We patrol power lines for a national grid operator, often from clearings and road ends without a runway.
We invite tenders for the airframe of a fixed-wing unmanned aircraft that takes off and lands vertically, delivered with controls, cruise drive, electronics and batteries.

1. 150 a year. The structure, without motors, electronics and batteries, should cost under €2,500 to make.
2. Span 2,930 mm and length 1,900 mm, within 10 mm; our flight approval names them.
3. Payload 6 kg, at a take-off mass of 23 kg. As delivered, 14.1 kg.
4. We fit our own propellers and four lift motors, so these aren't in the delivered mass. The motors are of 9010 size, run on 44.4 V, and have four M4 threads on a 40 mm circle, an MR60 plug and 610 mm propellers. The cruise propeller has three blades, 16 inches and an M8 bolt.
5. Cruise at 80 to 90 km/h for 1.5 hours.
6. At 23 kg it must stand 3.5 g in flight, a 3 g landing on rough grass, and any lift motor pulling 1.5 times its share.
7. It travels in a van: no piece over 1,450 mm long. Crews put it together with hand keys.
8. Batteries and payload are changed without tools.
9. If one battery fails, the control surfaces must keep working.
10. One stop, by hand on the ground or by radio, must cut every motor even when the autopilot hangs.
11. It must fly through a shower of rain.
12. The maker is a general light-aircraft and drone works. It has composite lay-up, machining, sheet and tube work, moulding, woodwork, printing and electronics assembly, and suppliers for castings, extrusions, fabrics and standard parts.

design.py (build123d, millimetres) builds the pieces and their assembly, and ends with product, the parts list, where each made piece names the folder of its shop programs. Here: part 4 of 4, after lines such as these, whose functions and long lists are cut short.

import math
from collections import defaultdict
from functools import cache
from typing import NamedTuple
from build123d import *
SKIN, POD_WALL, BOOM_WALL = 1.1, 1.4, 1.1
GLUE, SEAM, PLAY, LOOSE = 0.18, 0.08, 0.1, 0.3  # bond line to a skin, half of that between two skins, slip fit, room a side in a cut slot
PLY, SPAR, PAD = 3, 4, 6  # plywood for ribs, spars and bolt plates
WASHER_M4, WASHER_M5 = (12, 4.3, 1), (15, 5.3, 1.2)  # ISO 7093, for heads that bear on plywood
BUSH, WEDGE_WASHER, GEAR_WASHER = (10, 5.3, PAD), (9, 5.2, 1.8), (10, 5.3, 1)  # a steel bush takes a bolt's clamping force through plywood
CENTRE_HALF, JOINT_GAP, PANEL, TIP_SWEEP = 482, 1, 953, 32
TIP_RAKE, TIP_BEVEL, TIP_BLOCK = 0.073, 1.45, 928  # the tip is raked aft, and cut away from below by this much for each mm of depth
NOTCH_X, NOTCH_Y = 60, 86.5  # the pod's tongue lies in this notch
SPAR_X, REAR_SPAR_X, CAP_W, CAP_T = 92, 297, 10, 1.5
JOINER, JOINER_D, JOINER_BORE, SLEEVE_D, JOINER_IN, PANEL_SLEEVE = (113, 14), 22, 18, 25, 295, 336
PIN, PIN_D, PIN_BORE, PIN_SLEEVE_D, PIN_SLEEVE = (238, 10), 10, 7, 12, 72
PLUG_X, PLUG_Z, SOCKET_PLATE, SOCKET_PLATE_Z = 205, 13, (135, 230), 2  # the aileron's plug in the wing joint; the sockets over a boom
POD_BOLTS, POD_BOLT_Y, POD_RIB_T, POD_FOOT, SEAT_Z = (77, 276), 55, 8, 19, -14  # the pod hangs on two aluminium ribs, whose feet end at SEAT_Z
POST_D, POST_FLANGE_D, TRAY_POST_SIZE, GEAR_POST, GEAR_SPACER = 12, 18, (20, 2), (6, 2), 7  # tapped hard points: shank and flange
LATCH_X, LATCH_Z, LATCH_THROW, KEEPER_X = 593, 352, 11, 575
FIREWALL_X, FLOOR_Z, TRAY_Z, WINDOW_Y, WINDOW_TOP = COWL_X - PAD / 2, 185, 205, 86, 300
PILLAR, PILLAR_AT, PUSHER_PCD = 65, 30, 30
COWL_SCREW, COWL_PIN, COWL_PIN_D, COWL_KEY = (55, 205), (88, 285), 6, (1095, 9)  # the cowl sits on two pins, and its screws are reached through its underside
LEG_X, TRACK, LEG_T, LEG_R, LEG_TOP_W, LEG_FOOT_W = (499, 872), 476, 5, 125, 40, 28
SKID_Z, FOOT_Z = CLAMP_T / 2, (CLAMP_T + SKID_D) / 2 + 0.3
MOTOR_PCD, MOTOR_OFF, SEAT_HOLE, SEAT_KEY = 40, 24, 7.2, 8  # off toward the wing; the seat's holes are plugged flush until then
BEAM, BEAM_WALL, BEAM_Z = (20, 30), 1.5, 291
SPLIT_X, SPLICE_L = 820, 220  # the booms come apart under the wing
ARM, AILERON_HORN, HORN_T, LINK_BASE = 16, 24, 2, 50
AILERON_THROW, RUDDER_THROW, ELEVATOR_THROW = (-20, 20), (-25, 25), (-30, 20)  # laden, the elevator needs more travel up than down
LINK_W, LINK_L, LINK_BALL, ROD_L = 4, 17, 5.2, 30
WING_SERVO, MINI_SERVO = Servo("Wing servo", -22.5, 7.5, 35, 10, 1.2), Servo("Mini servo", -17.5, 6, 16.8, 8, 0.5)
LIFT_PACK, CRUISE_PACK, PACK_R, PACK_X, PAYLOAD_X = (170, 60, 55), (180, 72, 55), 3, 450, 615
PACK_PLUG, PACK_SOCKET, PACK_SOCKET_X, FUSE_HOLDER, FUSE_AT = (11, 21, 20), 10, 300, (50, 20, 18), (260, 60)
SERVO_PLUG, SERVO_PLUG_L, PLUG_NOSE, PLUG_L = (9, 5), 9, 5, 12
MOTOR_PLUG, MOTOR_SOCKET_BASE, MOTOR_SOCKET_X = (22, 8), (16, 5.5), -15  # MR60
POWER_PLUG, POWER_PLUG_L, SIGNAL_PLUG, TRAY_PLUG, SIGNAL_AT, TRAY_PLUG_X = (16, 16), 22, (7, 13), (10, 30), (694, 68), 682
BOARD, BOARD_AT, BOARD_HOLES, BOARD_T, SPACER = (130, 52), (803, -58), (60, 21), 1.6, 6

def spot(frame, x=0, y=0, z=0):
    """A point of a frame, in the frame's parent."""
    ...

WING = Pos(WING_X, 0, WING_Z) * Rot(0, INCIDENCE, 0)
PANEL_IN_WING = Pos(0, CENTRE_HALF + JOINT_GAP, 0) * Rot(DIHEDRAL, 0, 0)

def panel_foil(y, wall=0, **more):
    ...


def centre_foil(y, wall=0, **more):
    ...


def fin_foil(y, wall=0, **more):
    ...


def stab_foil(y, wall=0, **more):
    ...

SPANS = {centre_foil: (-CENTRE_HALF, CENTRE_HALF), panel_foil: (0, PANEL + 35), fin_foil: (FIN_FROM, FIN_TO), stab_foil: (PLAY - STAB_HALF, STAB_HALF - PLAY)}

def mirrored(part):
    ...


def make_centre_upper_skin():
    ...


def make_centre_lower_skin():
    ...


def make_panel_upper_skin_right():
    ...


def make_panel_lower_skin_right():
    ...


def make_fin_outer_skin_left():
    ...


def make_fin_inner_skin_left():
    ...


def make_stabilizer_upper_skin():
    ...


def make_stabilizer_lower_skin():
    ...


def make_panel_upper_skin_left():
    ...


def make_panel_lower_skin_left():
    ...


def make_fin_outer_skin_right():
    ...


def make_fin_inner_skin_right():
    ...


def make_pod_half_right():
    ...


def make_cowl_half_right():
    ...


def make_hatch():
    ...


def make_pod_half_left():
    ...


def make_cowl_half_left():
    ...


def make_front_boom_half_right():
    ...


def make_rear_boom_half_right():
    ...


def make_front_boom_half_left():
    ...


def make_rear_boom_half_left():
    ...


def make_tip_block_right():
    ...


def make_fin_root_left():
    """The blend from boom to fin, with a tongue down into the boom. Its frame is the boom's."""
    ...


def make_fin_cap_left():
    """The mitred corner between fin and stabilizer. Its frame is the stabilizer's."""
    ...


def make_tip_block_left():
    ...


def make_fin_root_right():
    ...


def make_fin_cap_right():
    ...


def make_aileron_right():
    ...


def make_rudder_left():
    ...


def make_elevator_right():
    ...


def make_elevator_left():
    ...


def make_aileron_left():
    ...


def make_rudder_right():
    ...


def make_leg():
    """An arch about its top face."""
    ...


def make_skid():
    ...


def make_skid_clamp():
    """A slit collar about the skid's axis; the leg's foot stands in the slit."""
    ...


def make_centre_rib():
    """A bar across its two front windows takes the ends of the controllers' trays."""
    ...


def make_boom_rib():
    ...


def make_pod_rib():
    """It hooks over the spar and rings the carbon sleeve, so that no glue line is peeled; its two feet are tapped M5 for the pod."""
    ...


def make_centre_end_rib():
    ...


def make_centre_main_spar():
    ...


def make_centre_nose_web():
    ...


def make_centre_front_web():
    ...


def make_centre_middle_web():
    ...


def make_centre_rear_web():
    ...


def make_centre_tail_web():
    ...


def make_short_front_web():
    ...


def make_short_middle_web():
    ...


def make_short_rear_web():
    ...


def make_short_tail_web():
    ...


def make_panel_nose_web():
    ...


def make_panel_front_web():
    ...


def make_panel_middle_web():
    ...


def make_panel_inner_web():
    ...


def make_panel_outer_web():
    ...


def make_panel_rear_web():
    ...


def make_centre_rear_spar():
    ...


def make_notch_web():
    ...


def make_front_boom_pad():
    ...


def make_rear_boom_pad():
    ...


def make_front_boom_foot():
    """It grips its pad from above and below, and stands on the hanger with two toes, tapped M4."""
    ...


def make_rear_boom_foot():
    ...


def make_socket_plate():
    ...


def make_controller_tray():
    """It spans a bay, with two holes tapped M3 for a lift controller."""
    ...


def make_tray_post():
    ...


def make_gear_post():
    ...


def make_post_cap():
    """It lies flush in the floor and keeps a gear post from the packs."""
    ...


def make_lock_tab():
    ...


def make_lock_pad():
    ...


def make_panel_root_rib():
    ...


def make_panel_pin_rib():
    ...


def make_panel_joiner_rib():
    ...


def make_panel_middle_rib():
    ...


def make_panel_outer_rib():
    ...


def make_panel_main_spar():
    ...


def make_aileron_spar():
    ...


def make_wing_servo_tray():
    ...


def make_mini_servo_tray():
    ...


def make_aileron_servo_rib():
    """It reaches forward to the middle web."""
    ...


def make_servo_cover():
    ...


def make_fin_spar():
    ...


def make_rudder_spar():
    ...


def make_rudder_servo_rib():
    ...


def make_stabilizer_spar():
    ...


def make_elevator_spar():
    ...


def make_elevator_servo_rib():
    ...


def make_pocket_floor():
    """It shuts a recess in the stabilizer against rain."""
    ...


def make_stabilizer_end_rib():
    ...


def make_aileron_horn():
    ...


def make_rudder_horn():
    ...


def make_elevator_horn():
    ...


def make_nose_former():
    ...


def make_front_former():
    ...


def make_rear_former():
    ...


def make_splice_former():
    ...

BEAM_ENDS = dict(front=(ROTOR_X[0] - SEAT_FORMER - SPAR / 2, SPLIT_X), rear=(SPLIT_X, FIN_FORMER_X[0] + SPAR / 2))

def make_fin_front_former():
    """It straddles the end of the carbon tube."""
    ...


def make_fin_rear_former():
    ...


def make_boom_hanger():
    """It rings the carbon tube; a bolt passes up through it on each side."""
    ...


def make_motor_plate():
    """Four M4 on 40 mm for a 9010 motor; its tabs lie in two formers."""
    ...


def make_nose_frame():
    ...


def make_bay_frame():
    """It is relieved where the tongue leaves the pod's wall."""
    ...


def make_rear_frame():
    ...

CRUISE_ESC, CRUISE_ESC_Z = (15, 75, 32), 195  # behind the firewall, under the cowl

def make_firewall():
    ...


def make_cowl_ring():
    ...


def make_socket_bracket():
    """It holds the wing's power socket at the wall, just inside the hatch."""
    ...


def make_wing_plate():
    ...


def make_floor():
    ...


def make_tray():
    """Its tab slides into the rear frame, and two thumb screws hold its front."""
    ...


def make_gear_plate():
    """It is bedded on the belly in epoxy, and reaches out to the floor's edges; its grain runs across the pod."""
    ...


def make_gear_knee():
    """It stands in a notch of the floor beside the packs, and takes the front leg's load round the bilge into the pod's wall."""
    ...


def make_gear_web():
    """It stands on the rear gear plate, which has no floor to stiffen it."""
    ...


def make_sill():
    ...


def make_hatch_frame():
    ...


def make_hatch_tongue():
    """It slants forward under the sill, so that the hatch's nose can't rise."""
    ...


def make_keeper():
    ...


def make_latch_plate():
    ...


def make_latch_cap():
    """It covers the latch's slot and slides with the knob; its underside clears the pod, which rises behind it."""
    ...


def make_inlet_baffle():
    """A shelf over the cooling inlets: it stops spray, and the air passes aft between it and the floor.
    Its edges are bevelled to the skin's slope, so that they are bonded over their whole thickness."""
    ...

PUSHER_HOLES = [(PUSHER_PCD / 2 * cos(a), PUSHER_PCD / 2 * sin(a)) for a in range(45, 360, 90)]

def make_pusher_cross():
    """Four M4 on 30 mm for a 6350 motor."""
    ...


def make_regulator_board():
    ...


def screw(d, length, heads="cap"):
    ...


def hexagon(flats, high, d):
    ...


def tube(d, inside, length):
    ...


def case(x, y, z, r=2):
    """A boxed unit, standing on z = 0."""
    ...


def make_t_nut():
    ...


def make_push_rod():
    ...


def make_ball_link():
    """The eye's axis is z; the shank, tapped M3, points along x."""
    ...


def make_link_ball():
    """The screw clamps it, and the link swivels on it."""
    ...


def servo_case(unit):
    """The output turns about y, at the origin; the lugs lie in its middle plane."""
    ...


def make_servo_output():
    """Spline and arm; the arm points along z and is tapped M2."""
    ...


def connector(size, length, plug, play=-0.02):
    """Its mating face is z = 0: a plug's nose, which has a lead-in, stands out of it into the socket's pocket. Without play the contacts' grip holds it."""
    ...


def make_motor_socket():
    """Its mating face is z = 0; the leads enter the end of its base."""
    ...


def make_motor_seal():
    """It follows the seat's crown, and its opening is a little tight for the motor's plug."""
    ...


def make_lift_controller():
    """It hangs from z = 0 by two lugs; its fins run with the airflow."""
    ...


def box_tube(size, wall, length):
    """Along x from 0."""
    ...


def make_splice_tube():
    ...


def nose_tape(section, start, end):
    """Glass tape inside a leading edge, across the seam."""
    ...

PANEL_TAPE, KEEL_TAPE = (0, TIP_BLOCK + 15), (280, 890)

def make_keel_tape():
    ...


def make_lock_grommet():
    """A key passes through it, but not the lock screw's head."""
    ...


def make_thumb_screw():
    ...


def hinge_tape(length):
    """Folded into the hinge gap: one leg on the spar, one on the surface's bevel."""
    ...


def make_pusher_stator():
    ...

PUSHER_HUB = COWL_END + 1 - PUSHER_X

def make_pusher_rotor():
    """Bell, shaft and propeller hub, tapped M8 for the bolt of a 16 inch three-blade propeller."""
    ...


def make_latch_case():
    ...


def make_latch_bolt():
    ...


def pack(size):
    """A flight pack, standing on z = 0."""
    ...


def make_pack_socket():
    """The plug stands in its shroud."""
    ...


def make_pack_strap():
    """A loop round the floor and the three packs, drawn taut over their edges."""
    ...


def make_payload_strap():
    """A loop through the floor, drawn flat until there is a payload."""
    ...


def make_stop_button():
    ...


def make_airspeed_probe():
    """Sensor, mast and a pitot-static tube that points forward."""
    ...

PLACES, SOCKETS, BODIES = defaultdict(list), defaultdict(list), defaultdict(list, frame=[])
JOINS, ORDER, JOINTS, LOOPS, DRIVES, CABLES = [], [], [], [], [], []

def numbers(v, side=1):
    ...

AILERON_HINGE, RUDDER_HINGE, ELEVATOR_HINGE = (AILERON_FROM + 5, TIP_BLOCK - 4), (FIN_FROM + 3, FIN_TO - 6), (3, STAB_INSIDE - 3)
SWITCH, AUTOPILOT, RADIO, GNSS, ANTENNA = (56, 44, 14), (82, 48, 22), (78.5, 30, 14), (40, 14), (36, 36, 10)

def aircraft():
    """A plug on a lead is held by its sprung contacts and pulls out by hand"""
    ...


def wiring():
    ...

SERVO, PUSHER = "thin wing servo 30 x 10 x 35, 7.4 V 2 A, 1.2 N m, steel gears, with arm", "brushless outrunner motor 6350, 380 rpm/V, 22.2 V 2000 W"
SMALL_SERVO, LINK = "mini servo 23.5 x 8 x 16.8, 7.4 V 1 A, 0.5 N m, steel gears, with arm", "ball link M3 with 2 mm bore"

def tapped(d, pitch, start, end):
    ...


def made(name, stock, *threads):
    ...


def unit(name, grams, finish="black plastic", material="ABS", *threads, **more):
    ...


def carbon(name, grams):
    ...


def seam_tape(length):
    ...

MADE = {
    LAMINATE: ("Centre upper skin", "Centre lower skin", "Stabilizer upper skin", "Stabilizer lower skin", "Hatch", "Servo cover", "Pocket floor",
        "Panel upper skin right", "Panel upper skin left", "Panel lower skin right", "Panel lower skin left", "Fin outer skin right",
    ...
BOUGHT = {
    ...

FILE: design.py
    "Thumb screw": unit("knurled thumb screw DIN 653 M5 x 10 with locking patch", 11, "stainless steel", "stainless steel", {**tapped(5, 0.8, (0, 0, 0), (0, 0, -10)), "male": True}),
    "T-nut": unit("pronged T-nut M4", 2, "zinc steel", "steel", tapped(4, 0.7, (0, 0, 1), (0, 0, -5.5))),
    "Pillar": unit("hexagon pillar M4 x 65, tapped at both ends", 8, "aluminium", "aluminium", tapped(4, 0.7, (0, 0, 0), (0, 0, 12)), tapped(4, 0.7, (0, 0, PILLAR), (0, 0, PILLAR - 12))),
    "Board spacer": unit("nylon spacer 6 x 3.2 x 6", 0.2, "white plastic", "PA6"),
    "Ball link": unit(LINK, 0.7, "#b4bdd8 plastic", "PA6", tapped(3, 0.5, (LINK_L, 0, 0), (LINK_L - 10, 0, 0))),
    "Link ball": unit(LINK, 0.3, "brass", "brass"),
    "Centre sleeve": carbon("tube 25 x 22.1", 165),
    "Panel sleeve": carbon("tube 25 x 22.1, 336 long", 56),
    "Joiner": carbon("tube 22 x 18, ground", 123),
    "Pin sleeve": carbon("tube 12 x 10.1", 4),
    "Rear pin": carbon("tube 10 x 7, ground", 8),
    "Front beam": carbon("box tube 20 x 30 x 1.5, 772 long", 169),
    "Rear beam": carbon("box tube 20 x 30 x 1.5, 870 long", 190),
    "Splice tube": carbon("box tube 17 x 27 x 1.5, ground to slide in the beams", 42),
    "Centre spar cap": carbon("strip 10 x 1.5", 22),
    "Panel spar cap": carbon("strip 10 x 1.5, 925 long", 21),
    "Centre nose tape": seam_tape(395),
    "Panel nose tape right": seam_tape(945),
    "Panel nose tape left": seam_tape(945),
    "Fin nose tape": seam_tape(250),
    "Stabilizer nose tape": seam_tape(705),
    "Keel tape": seam_tape(610),
    "Aileron hinge": unit("aramid hinge tape 15 x 580", 2, "#b4bdd8 paint", "fabric", flexible=True),
    "Rudder hinge": unit("aramid hinge tape 15 x 235", 1, "#b4bdd8 paint", "fabric", flexible=True),
    "Elevator hinge": unit("aramid hinge tape 15 x 341", 1, "#b4bdd8 paint", "fabric", flexible=True),
    "Wing servo case": unit(SERVO, 27, "black paint", "aluminium"),
    "Wing servo output": unit(SERVO, 3, "black paint", "aluminium", tapped(2, 0.4, (0, -1, ARM), (0, 1, ARM))),
    "Mini servo case": unit(SMALL_SERVO, 8, "black paint", "aluminium"),
    "Mini servo output": unit(SMALL_SERVO, 2, "black paint", "aluminium", tapped(2, 0.4, (0, -1, ARM), (0, 1, ARM))),
    "Pusher stator": unit(PUSHER, 330, "copper", "steel", *(tapped(4, 0.7, (x, y, 0), (x, y, 8)) for x, y in PUSHER_HOLES)),
    "Pusher rotor": unit(PUSHER, 220, "black paint", "steel", tapped(8, 1.25, (0, 0, PUSHER_HUB), (0, 0, 58))),
    "Latch case": unit("spring hatch latch, 11 mm throw", 5, "aluminium", "aluminium"),
    "Latch bolt": unit("spring hatch latch, 11 mm throw", 2, "blackened steel", "steel"),
    "Lift controller": unit("brushless speed controller 12S 80 A, opto, potted in a finned aluminium case", 110, "black paint", "aluminium"),
    "Cruise controller": unit("brushless speed controller 6S 100 A in an aluminium case", 100, "black paint", "aluminium"),
    "Power distributor": unit("power distribution unit 12S 200 A with solid-state switch, voltage and current sensor, and a 12 V 10 A standby regulator", 85, "red plastic"),
    "Cruise switch": unit("solid-state power switch 6S 120 A with voltage and current sensor, and an unswitched outlet", 50, "red plastic"),
    "Autopilot": unit("autopilot 5 V 3 W with three inertial units, two barometers and two servo rails of 5 A", 80, "orange plastic"),
    "Radio": unit("telemetry radio, airborne unit, 5 V 4 W, with a switched output", 45, "dark grey paint", "aluminium"),
    "Satellite receiver": unit("satellite receiver with antenna and an input for a second, for heading, 5 V", 30),
    "Heading antenna": unit("active satellite patch antenna 36 x 36", 20),
    "Airspeed probe": unit("pitot-static probe on a mast with airspeed sensor, 5 V", 18, "dark grey paint", "aluminium"),
    "Stop button": unit("latching mushroom stop button 16 mm, two opening contacts", 14, "red plastic"),
    "Lift pack": unit("lithium polymer battery 6S 22.2 V 10 Ah with protection board and thermistor", 1300, "blue plastic"),
    "Cruise pack": unit("lithium polymer battery 6S 22.2 V 12 Ah with protection board and thermistor", 1500, "blue plastic"),
    "Pack plug": unit("keyed anti-spark battery plug, 2 poles, 150 A, 200 A for a minute", 15, "yellow plastic", "PA6"),
    "Pack socket": unit("keyed battery socket, 2 poles, 150 A, 200 A for a minute", 15, "yellow plastic", "PA6"),
    "Pack strap": unit("hook-and-loop strap 20 x 550, faced against slipping", 12, "black fabric", "fabric"),
    "Payload strap": unit("hook-and-loop strap 20 x 550, faced against slipping", 12, "black fabric", "fabric"),
    "Lift fuse": unit("fuse 150 A 58 V, MIDI, in a holder with studs and a lid", 30, material="PA6"),
    "Cruise fuses": unit("fuse 100 A 58 V, MIDI, and blade fuse 10 A, in a holder with studs and a lid", 32, material="PA6"),
    "Power socket": unit("keyed socket, a block of 2 x 2 poles of 45 A", 12, material="PA6"),
    "Power plug": unit("keyed plug, a block of 2 x 2 poles of 45 A", 12, material="PA6"),
    "Motor socket": unit("keyed motor socket MR60, 3 poles, 60 A, right-angled", 6, material="PA6"),
    "Motor plug": unit("keyed motor plug MR60, 3 poles, 60 A", 5, material="PA6"),
    "Tray socket": unit("keyed socket, 20 poles, 10 A", 5, material="PA6"),
    "Tray plug": unit("keyed plug, 20 poles, 10 A", 5, material="PA6"),
    "Signal socket": unit("keyed socket, 8 poles, 5 A", 2, material="PA6"),
    "Signal plug": unit("keyed plug, 8 poles, 5 A", 2, material="PA6"),
    "Servo socket": unit("keyed servo socket, 3 poles, 5 A", 1, material="PA6"),
    "Servo plug": unit("keyed servo plug with floating contacts, 3 poles, 5 A", 1, material="PA6"),
}


def copies(name, piece):
    return [at * piece for at in PLACES[name]]


if __name__ == "__main__":
    aircraft()
    wiring()
    assembly = Compound(children=[
        *copies("Centre upper skin", make_centre_upper_skin()),  # Centre upper skin
        *copies("Centre lower skin", make_centre_lower_skin()),  # Centre lower skin
        *copies("Stabilizer upper skin", make_stabilizer_upper_skin()),  # Stabilizer upper skin
        *copies("Stabilizer lower skin", make_stabilizer_lower_skin()),  # Stabilizer lower skin
        *copies("Hatch", make_hatch()),  # Hatch
        *copies("Servo cover", make_servo_cover()),  # Servo cover
        *copies("Pocket floor", make_pocket_floor()),  # Pocket floor
        *copies("Panel upper skin right", make_panel_upper_skin_right()),  # Panel upper skin right
        *copies("Panel upper skin left", make_panel_upper_skin_left()),  # Panel upper skin left
        *copies("Panel lower skin right", make_panel_lower_skin_right()),  # Panel lower skin right
        *copies("Panel lower skin left", make_panel_lower_skin_left()),  # Panel lower skin left
        *copies("Fin outer skin right", make_fin_outer_skin_right()),  # Fin outer skin right
        *copies("Fin outer skin left", make_fin_outer_skin_left()),  # Fin outer skin left

        *copies("Fin inner skin right", make_fin_inner_skin_right()),  # Fin inner skin right
        *copies("Fin inner skin left", make_fin_inner_skin_left()),  # Fin inner skin left
        *copies("Pod half right", make_pod_half_right()),  # Pod half right
        *copies("Pod half left", make_pod_half_left()),  # Pod half left
        *copies("Cowl half right", make_cowl_half_right()),  # Cowl half right
        *copies("Cowl half left", make_cowl_half_left()),  # Cowl half left
        *copies("Front boom half right", make_front_boom_half_right()),  # Front boom half right
        *copies("Front boom half left", make_front_boom_half_left()),  # Front boom half left
        *copies("Rear boom half right", make_rear_boom_half_right()),  # Rear boom half right
        *copies("Rear boom half left", make_rear_boom_half_left()),  # Rear boom half left
        *copies("Tip block right", make_tip_block_right()),  # Tip block right
        *copies("Tip block left", make_tip_block_left()),  # Tip block left
        *copies("Fin root right", make_fin_root_right()),  # Fin root right
        *copies("Fin root left", make_fin_root_left()),  # Fin root left
        *copies("Fin cap right", make_fin_cap_right()),  # Fin cap right
        *copies("Fin cap left", make_fin_cap_left()),  # Fin cap left
        *copies("Latch cap", make_latch_cap()),  # Latch cap
        *copies("Aileron right", make_aileron_right()),  # Aileron right
        *copies("Aileron left", make_aileron_left()),  # Aileron left
        *copies("Rudder right", make_rudder_right()),  # Rudder right
        *copies("Rudder left", make_rudder_left()),  # Rudder left
        *copies("Elevator right", make_elevator_right()),  # Elevator right
        *copies("Elevator left", make_elevator_left()),  # Elevator left
        *copies("Centre main spar", make_centre_main_spar()),  # Centre main spar
        *copies("Centre rear spar", make_centre_rear_spar()),  # Centre rear spar
        *copies("Centre rib", make_centre_rib()),  # Centre rib
        *copies("Boom rib", make_boom_rib()),  # Boom rib
        *copies("Centre end rib", make_centre_end_rib()),  # Centre end rib
        *copies("Notch web", make_notch_web()),  # Notch web
        *copies("Front boom pad", make_front_boom_pad()),  # Front boom pad
        *copies("Rear boom pad", make_rear_boom_pad()),  # Rear boom pad
        *copies("Socket plate", make_socket_plate()),  # Socket plate
        *copies("Panel main spar", make_panel_main_spar()),  # Panel main spar
        *copies("Aileron spar", make_aileron_spar()),  # Aileron spar
        *copies("Panel root rib", make_panel_root_rib()),  # Panel root rib
        *copies("Panel pin rib", make_panel_pin_rib()),  # Panel pin rib
        *copies("Panel joiner rib", make_panel_joiner_rib()),  # Panel joiner rib
        *copies("Panel middle rib", make_panel_middle_rib()),  # Panel middle rib
        *copies("Panel outer rib", make_panel_outer_rib()),  # Panel outer rib
        *copies("Aileron servo rib", make_aileron_servo_rib()),  # Aileron servo rib
        *copies("Lock pad", make_lock_pad()),  # Lock pad
        *copies("Fin spar", make_fin_spar()),  # Fin spar
        *copies("Rudder spar", make_rudder_spar()),  # Rudder spar
        *copies("Rudder servo rib", make_rudder_servo_rib()),  # Rudder servo rib
        *copies("Stabilizer spar", make_stabilizer_spar()),  # Stabilizer spar
        *copies("Elevator spar", make_elevator_spar()),  # Elevator spar
        *copies("Elevator servo rib", make_elevator_servo_rib()),  # Elevator servo rib
        *copies("Nose former", make_nose_former()),  # Nose former
        *copies("Front former", make_front_former()),  # Front former
        *copies("Rear former", make_rear_former()),  # Rear former
        *copies("Splice former", make_splice_former()),  # Splice former
        *copies("Fin front former", make_fin_front_former()),  # Fin front former
        *copies("Fin rear former", make_fin_rear_former()),  # Fin rear former
        *copies("Nose frame", make_nose_frame()),  # Nose frame
        *copies("Bay frame", make_bay_frame()),  # Bay frame
        *copies("Rear frame", make_rear_frame()),  # Rear frame
        *copies("Firewall", make_firewall()),  # Firewall
        *copies("Cowl ring", make_cowl_ring()),  # Cowl ring
        *copies("Wing plate", make_wing_plate()),  # Wing plate
        *copies("Floor", make_floor()),  # Floor
        *copies("Tray", make_tray()),  # Tray
        *copies("Gear plate", make_gear_plate()),  # Gear plate
        *copies("Gear web", make_gear_web()),  # Gear web
        *copies("Gear knee", make_gear_knee()),  # Gear knee
        *copies("Socket bracket", make_socket_bracket()),  # Socket bracket
        *copies("Sill", make_sill()),  # Sill
        *copies("Hatch frame", make_hatch_frame()),  # Hatch frame
        *copies("Hatch tongue", make_hatch_tongue()),  # Hatch tongue
        *copies("Keeper", make_keeper()),  # Keeper
        *copies("Latch plate", make_latch_plate()),  # Latch plate
        *copies("Post cap", make_post_cap()),  # Post cap
        *copies("Inlet baffle", make_inlet_baffle()),  # Inlet baffle
        *copies("Centre nose web", make_centre_nose_web()),  # Centre nose web
        *copies("Centre front web", make_centre_front_web()),  # Centre front web
        *copies("Centre middle web", make_centre_middle_web()),  # Centre middle web
        *copies("Centre rear web", make_centre_rear_web()),  # Centre rear web
        *copies("Centre tail web", make_centre_tail_web()),  # Centre tail web
        *copies("Short front web", make_short_front_web()),  # Short front web
        *copies("Short middle web", make_short_middle_web()),  # Short middle web
        *copies("Short rear web", make_short_rear_web()),  # Short rear web
        *copies("Short tail web", make_short_tail_web()),  # Short tail web
        *copies("Panel nose web", make_panel_nose_web()),  # Panel nose web
        *copies("Panel front web", make_panel_front_web()),  # Panel front web
        *copies("Panel middle web", make_panel_middle_web()),  # Panel middle web
        *copies("Panel inner web", make_panel_inner_web()),  # Panel inner web
        *copies("Panel outer web", make_panel_outer_web()),  # Panel outer web
        *copies("Panel rear web", make_panel_rear_web()),  # Panel rear web
        *copies("Pod rib", make_pod_rib()),  # Pod rib
        *copies("Front boom foot", make_front_boom_foot()),  # Front boom foot
        *copies("Rear boom foot", make_rear_boom_foot()),  # Rear boom foot
        *copies("Boom hanger", make_boom_hanger()),  # Boom hanger
        *copies("Controller tray", make_controller_tray()),  # Controller tray
        *copies("Tray post", make_tray_post()),  # Tray post
        *copies("Gear post", make_gear_post()),  # Gear post
        *copies("Stabilizer end rib", make_stabilizer_end_rib()),  # Stabilizer end rib
        *copies("Wing servo tray", make_wing_servo_tray()),  # Wing servo tray
        *copies("Mini servo tray", make_mini_servo_tray()),  # Mini servo tray
        *copies("Pusher cross", make_pusher_cross()),  # Pusher cross
        *copies("Aileron horn", make_aileron_horn()),  # Aileron horn
        *copies("Rudder horn", make_rudder_horn()),  # Rudder horn
        *copies("Elevator horn", make_elevator_horn()),  # Elevator horn
        *copies("Skid clamp", make_skid_clamp()),  # Skid clamp
        *copies("Lock tab", make_lock_tab()),  # Lock tab
        *copies("Motor plate", make_motor_plate()),  # Motor plate
        *copies("Leg", make_leg()),  # Leg
        *copies("Skid", make_skid()),  # Skid
        *copies("Regulator board", make_regulator_board()),  # Regulator board
        *copies("Wing bolt", screw(5, 16)),  # Wing bolt
        *copies("Boom bolt", screw(4, 55)),  # Boom bolt
        *copies("Gear bolt", screw(5, 20, "button")),  # Gear bolt
        *copies("Firewall screw", screw(4, 14)),  # Firewall screw
        *copies("Motor screw", screw(4, 10)),  # Motor screw
        *copies("Lock screw", screw(5, 14)),  # Lock screw
        *copies("Stabilizer screw", screw(3, 20)),  # Stabilizer screw
        *copies("Clamp screw", screw(3, 20, "button")),  # Clamp screw
        *copies("Controller screw", screw(3, 6, "button")),  # Controller screw
        *copies("Board screw", screw(3, 16)),  # Board screw
        *copies("Servo screw", screw(2, 4)),  # Servo screw
        *copies("Link screw", screw(2, 8)),  # Link screw
        *copies("Link nut", hexagon(4, 1.6, 2)),  # Link nut
        *copies("Rod nut", hexagon(5.5, 2.4, 3)),  # Rod nut
        *copies("Lock nut", hexagon(5.5, 4, 3)),  # Lock nut
        *copies("Push rod", make_push_rod()),  # Push rod
        *copies("Gear washer", tube(*GEAR_WASHER)),  # Gear washer
        *copies("Cowl pin", tube(COWL_PIN_D, 0, 2 * PAD)),  # Cowl pin
        *copies("Wing washer", tube(*WASHER_M5)),  # Wing washer
        *copies("Firewall washer", tube(*WASHER_M4)),  # Firewall washer
        *copies("Wedge washer", tube(*WEDGE_WASHER)),  # Wedge washer
        *copies("Bush", tube(*BUSH)),  # Bush
        *copies("Gear spacer", tube(POST_FLANGE_D, BUSH[1], GEAR_SPACER)),  # Gear spacer
        *copies("Lock grommet", make_lock_grommet()),  # Lock grommet
        *copies("Seat plug", tube(SEAT_HOLE + PLAY, 0, BOOM_WALL + LOOSE)),  # Seat plug
        *copies("Motor seal", make_motor_seal()),  # Motor seal
        *copies("Thumb screw", make_thumb_screw()),  # Thumb screw
        *copies("T-nut", make_t_nut()),  # T-nut
        *copies("Pillar", hexagon(8, PILLAR, 4)),  # Pillar
        *copies("Board spacer", tube(6, 3.2, SPACER)),  # Board spacer
        *copies("Ball link", make_ball_link()),  # Ball link
        *copies("Link ball", make_link_ball()),  # Link ball
        *copies("Centre sleeve", tube(SLEEVE_D, JOINER_D + PLAY, 2 * CENTRE_HALF)),  # Centre sleeve
        *copies("Panel sleeve", tube(SLEEVE_D, JOINER_D + PLAY, PANEL_SLEEVE)),  # Panel sleeve
        *copies("Joiner", tube(JOINER_D, JOINER_BORE, JOINER_IN + PANEL_SLEEVE)),  # Joiner
        *copies("Pin sleeve", tube(PIN_SLEEVE_D, PIN_D + PLAY, PIN_SLEEVE)),  # Pin sleeve
        *copies("Rear pin", tube(PIN_D, PIN_BORE, 2 * PIN_SLEEVE - 8)),  # Rear pin
        *copies("Front beam", box_tube(BEAM, BEAM_WALL, SPLIT_X - BEAM_ENDS["front"][0])),  # Front beam
        *copies("Rear beam", box_tube(BEAM, BEAM_WALL, BEAM_ENDS["rear"][1] - SPLIT_X)),  # Rear beam
        *copies("Splice tube", make_splice_tube()),  # Splice tube
        *copies("Centre spar cap", case(CAP_W, 2 * (CENTRE_HALF - PLY), CAP_T, 0)),  # Centre spar cap
        *copies("Panel spar cap", case(CAP_W, TIP_BLOCK - PLY - 0.2, CAP_T, 0)),  # Panel spar cap
        *copies("Centre nose tape", nose_tape(centre_foil, NOTCH_Y, CENTRE_HALF)),  # Centre nose tape
        *copies("Panel nose tape right", nose_tape(panel_foil, *PANEL_TAPE)),  # Panel nose tape right
        *copies("Panel nose tape left", mirrored(nose_tape(panel_foil, *PANEL_TAPE))),  # Panel nose tape left
        *copies("Fin nose tape", nose_tape(fin_foil, *SPANS[fin_foil])),  # Fin nose tape
        *copies("Stabilizer nose tape", nose_tape(stab_foil, *SPANS[stab_foil])),  # Stabilizer nose tape
        *copies("Keel tape", make_keel_tape()),  # Keel tape
        *copies("Aileron hinge", hinge_tape(AILERON_HINGE[1] - AILERON_HINGE[0])),  # Aileron hinge
        *copies("Rudder hinge", hinge_tape(RUDDER_HINGE[1] - RUDDER_HINGE[0])),  # Rudder hinge
        *copies("Elevator hinge", hinge_tape(ELEVATOR_HINGE[1] - ELEVATOR_HINGE[0])),  # Elevator hinge
        *copies("Wing servo case", servo_case(WING_SERVO)),  # Wing servo case
        *copies("Wing servo output", make_servo_output()),  # Wing servo output
        *copies("Mini servo case", servo_case(MINI_SERVO)),  # Mini servo case
        *copies("Mini servo output", make_servo_output()),  # Mini servo output
        *copies("Pusher stator", make_pusher_stator()),  # Pusher stator
        *copies("Pusher rotor", make_pusher_rotor()),  # Pusher rotor
        *copies("Latch case", make_latch_case()),  # Latch case
        *copies("Latch bolt", make_latch_bolt()),  # Latch bolt
        *copies("Lift controller", make_lift_controller()),  # Lift controller
        *copies("Cruise controller", case(*CRUISE_ESC)),  # Cruise controller
        *copies("Power distributor", case(*SWITCH)),  # Power distributor
        *copies("Cruise switch", case(*SWITCH)),  # Cruise switch
        *copies("Autopilot", case(*AUTOPILOT, 4)),  # Autopilot
        *copies("Radio", case(*RADIO)),  # Radio
        *copies("Satellite receiver", tube(GNSS[0], 0, GNSS[1])),  # Satellite receiver
        *copies("Heading antenna", case(*ANTENNA)),  # Heading antenna
        *copies("Airspeed probe", make_airspeed_probe()),  # Airspeed probe
        *copies("Stop button", make_stop_button()),  # Stop button
        *copies("Lift pack", pack(LIFT_PACK)),  # Lift pack
        *copies("Cruise pack", pack(CRUISE_PACK)),  # Cruise pack
        *copies("Pack plug", case(*PACK_PLUG, 0)),  # Pack plug
        *copies("Pack socket", make_pack_socket()),  # Pack socket
        *copies("Pack strap", make_pack_strap()),  # Pack strap
        *copies("Payload strap", make_payload_strap()),  # Payload strap
        *copies("Lift fuse", case(*FUSE_HOLDER)),  # Lift fuse
        *copies("Cruise fuses", case(*FUSE_HOLDER)),  # Cruise fuses
        *copies("Power socket", connector(POWER_PLUG, POWER_PLUG_L, False)),  # Power socket
        *copies("Power plug", connector(POWER_PLUG, POWER_PLUG_L, True)),  # Power plug
        *copies("Motor socket", make_motor_socket()),  # Motor socket
        *copies("Motor plug", connector(MOTOR_PLUG, PLUG_L, True)),  # Motor plug
        *copies("Tray socket", connector(TRAY_PLUG, PLUG_L, False)),  # Tray socket
        *copies("Tray plug", connector(TRAY_PLUG, PLUG_L, True)),  # Tray plug
        *copies("Signal socket", connector(SIGNAL_PLUG, PLUG_L, False)),  # Signal socket
        *copies("Signal plug", connector(SIGNAL_PLUG, PLUG_L, True)),  # Signal plug
        *copies("Servo socket", connector(SERVO_PLUG, SERVO_PLUG_L, False)),  # Servo socket
        *copies("Servo plug", connector(SERVO_PLUG, SERVO_PLUG_L, True, 0.25)),  # Servo plug
    ])

    def surfaces(roll=0, pitch=0, yaw=0):
        return {"right aileron": roll, "left aileron": -roll, "right elevator": pitch, "left elevator": pitch, "left rudder": yaw, "right rudder": -yaw}

    product = {
        "name": "Twin-boom VTOL fixed-wing UAV airframe, 2930 mm",
        "yearly": 150,
        "pieces": {**{name: made(name, stock) for stock, names in MADE.items() for name in names}, **BOUGHT},
        "bodies": BODIES,
        "joins": JOINS,
        "joints": JOINTS,
        "loops": LOOPS,
        "drives": DRIVES,
        "tools": [{"on": "Floor-1", "at": [PAYLOAD_X, 0, FLOOR_Z], "payload_kg": 6}],
        "carries": [{"on": ["Floor-1"], "newtons": 59}],
        "balances": True,
        # Lift rail: two lift packs in series, 44.4 V, 85 A in hover and 160 A for seconds at full thrust, through a 150 A fuse and the distributor's
        #   switch and sensor; a 12 AWG pair (21 A, 40 A at peak) through the wing's plugs to each 80 A controller, whose fins stand in the airflow
        #   under the wing; three phases from each, through a plug over the boom, to the socket in its motor's seat.
        # Cruise rail: cruise pack, 22.2 V, 30 A in cruise and 90 A at peak, through a 100 A fuse and the cruise switch with its sensor; 8 AWG to the
        #   cruise controller, three phases to the pusher. The pack gives about 20 minutes. For the 1.5 hours, a 6S 45 Ah pack of 5.5 kg,
        #   120 long, 130 wide and 130 high takes the payload's place and straps, and the fourth socket.
        # Regulator board: its main supply comes from the cruise sockets through a 10 A fuse, and its standby supply, 12 V 10 A, from the lift packs.
        #   Neither is switched; a diode in each lets the other take over, and each of the three converters has its own fuse.
        # Servo rails: two of 7.4 V, 5 A, to the autopilot's servo headers, one for each side's aileron, elevator half and rudder (5 A with all three
        #   stalled); by the grey multicore to the socket over each boom, and by three-core leads to the servos. White leads carry the throttles.
        # Avionics rail: 5 V, 2 A from the regulator board to the autopilot, which feeds radio, satellite receiver and airspeed probe, and reads the
        #   volts and amperes of both packs over the grey multicores. Heading comes from the two antennas, so the packs' field can't swing it.
        # Stop: the stop button under the chin, or the radio's switched output from afar, opens both switches without the autopilot. The packs are
        #   plugged in and the hatch is shut with the button latched, so that no motor has power.
        "cables": CABLES,
        "order": ORDER,
        "show": [{"move": {"pusher": 720, **surfaces(roll=20)}, "seconds": 1}, {"move": {"pusher": 1440, **surfaces(roll=-20)}, "seconds": 1},
                 {"move": {"pusher": 2160, **surfaces(pitch=20, yaw=25)}, "seconds": 1}, {"move": {"pusher": 2880, **surfaces(pitch=ELEVATOR_THROW[0], yaw=-25)}, "seconds": 1},
                 {"move": {"pusher": 3240, **surfaces(), "latch": LATCH_THROW}, "seconds": 0.8}, {"move": {"hatch": 120}, "seconds": 1.2}],
        "spec": {"size": [1900, 2930, None], "grams": 14100, "volts": 44.4,
                 # At 23 kg: a front and a rear rotor at 1.5 times their share, an outer panel and a front foot of the pod at 3.5 g, and a skid in a 3 g landing
                 "loads": [*({"on": f"Motor plate-{k}", "newtons": 85, "way": [0, 0, 1]} for k in (1, 2)),
                           {"on": "Panel main spar-1", "newtons": 245, "way": [0, 0, 1], "at": numbers(spot(WING * PANEL_IN_WING, SPAR_X, 0.45 * PANEL, PLUG_Z))},
                           {"on": "Pod rib-1", "newtons": 410, "way": [0, 0, 1], "at": numbers(spot(WING, SPAR_X + SPAR, POD_BOLT_Y, PLUG_Z))},
                           {"on": "Skid-1", "newtons": 340, "way": [0, 0, 1], "at": [sum(LEG_X) / 2, TRACK / 2, SKID_Z]}]},
    }
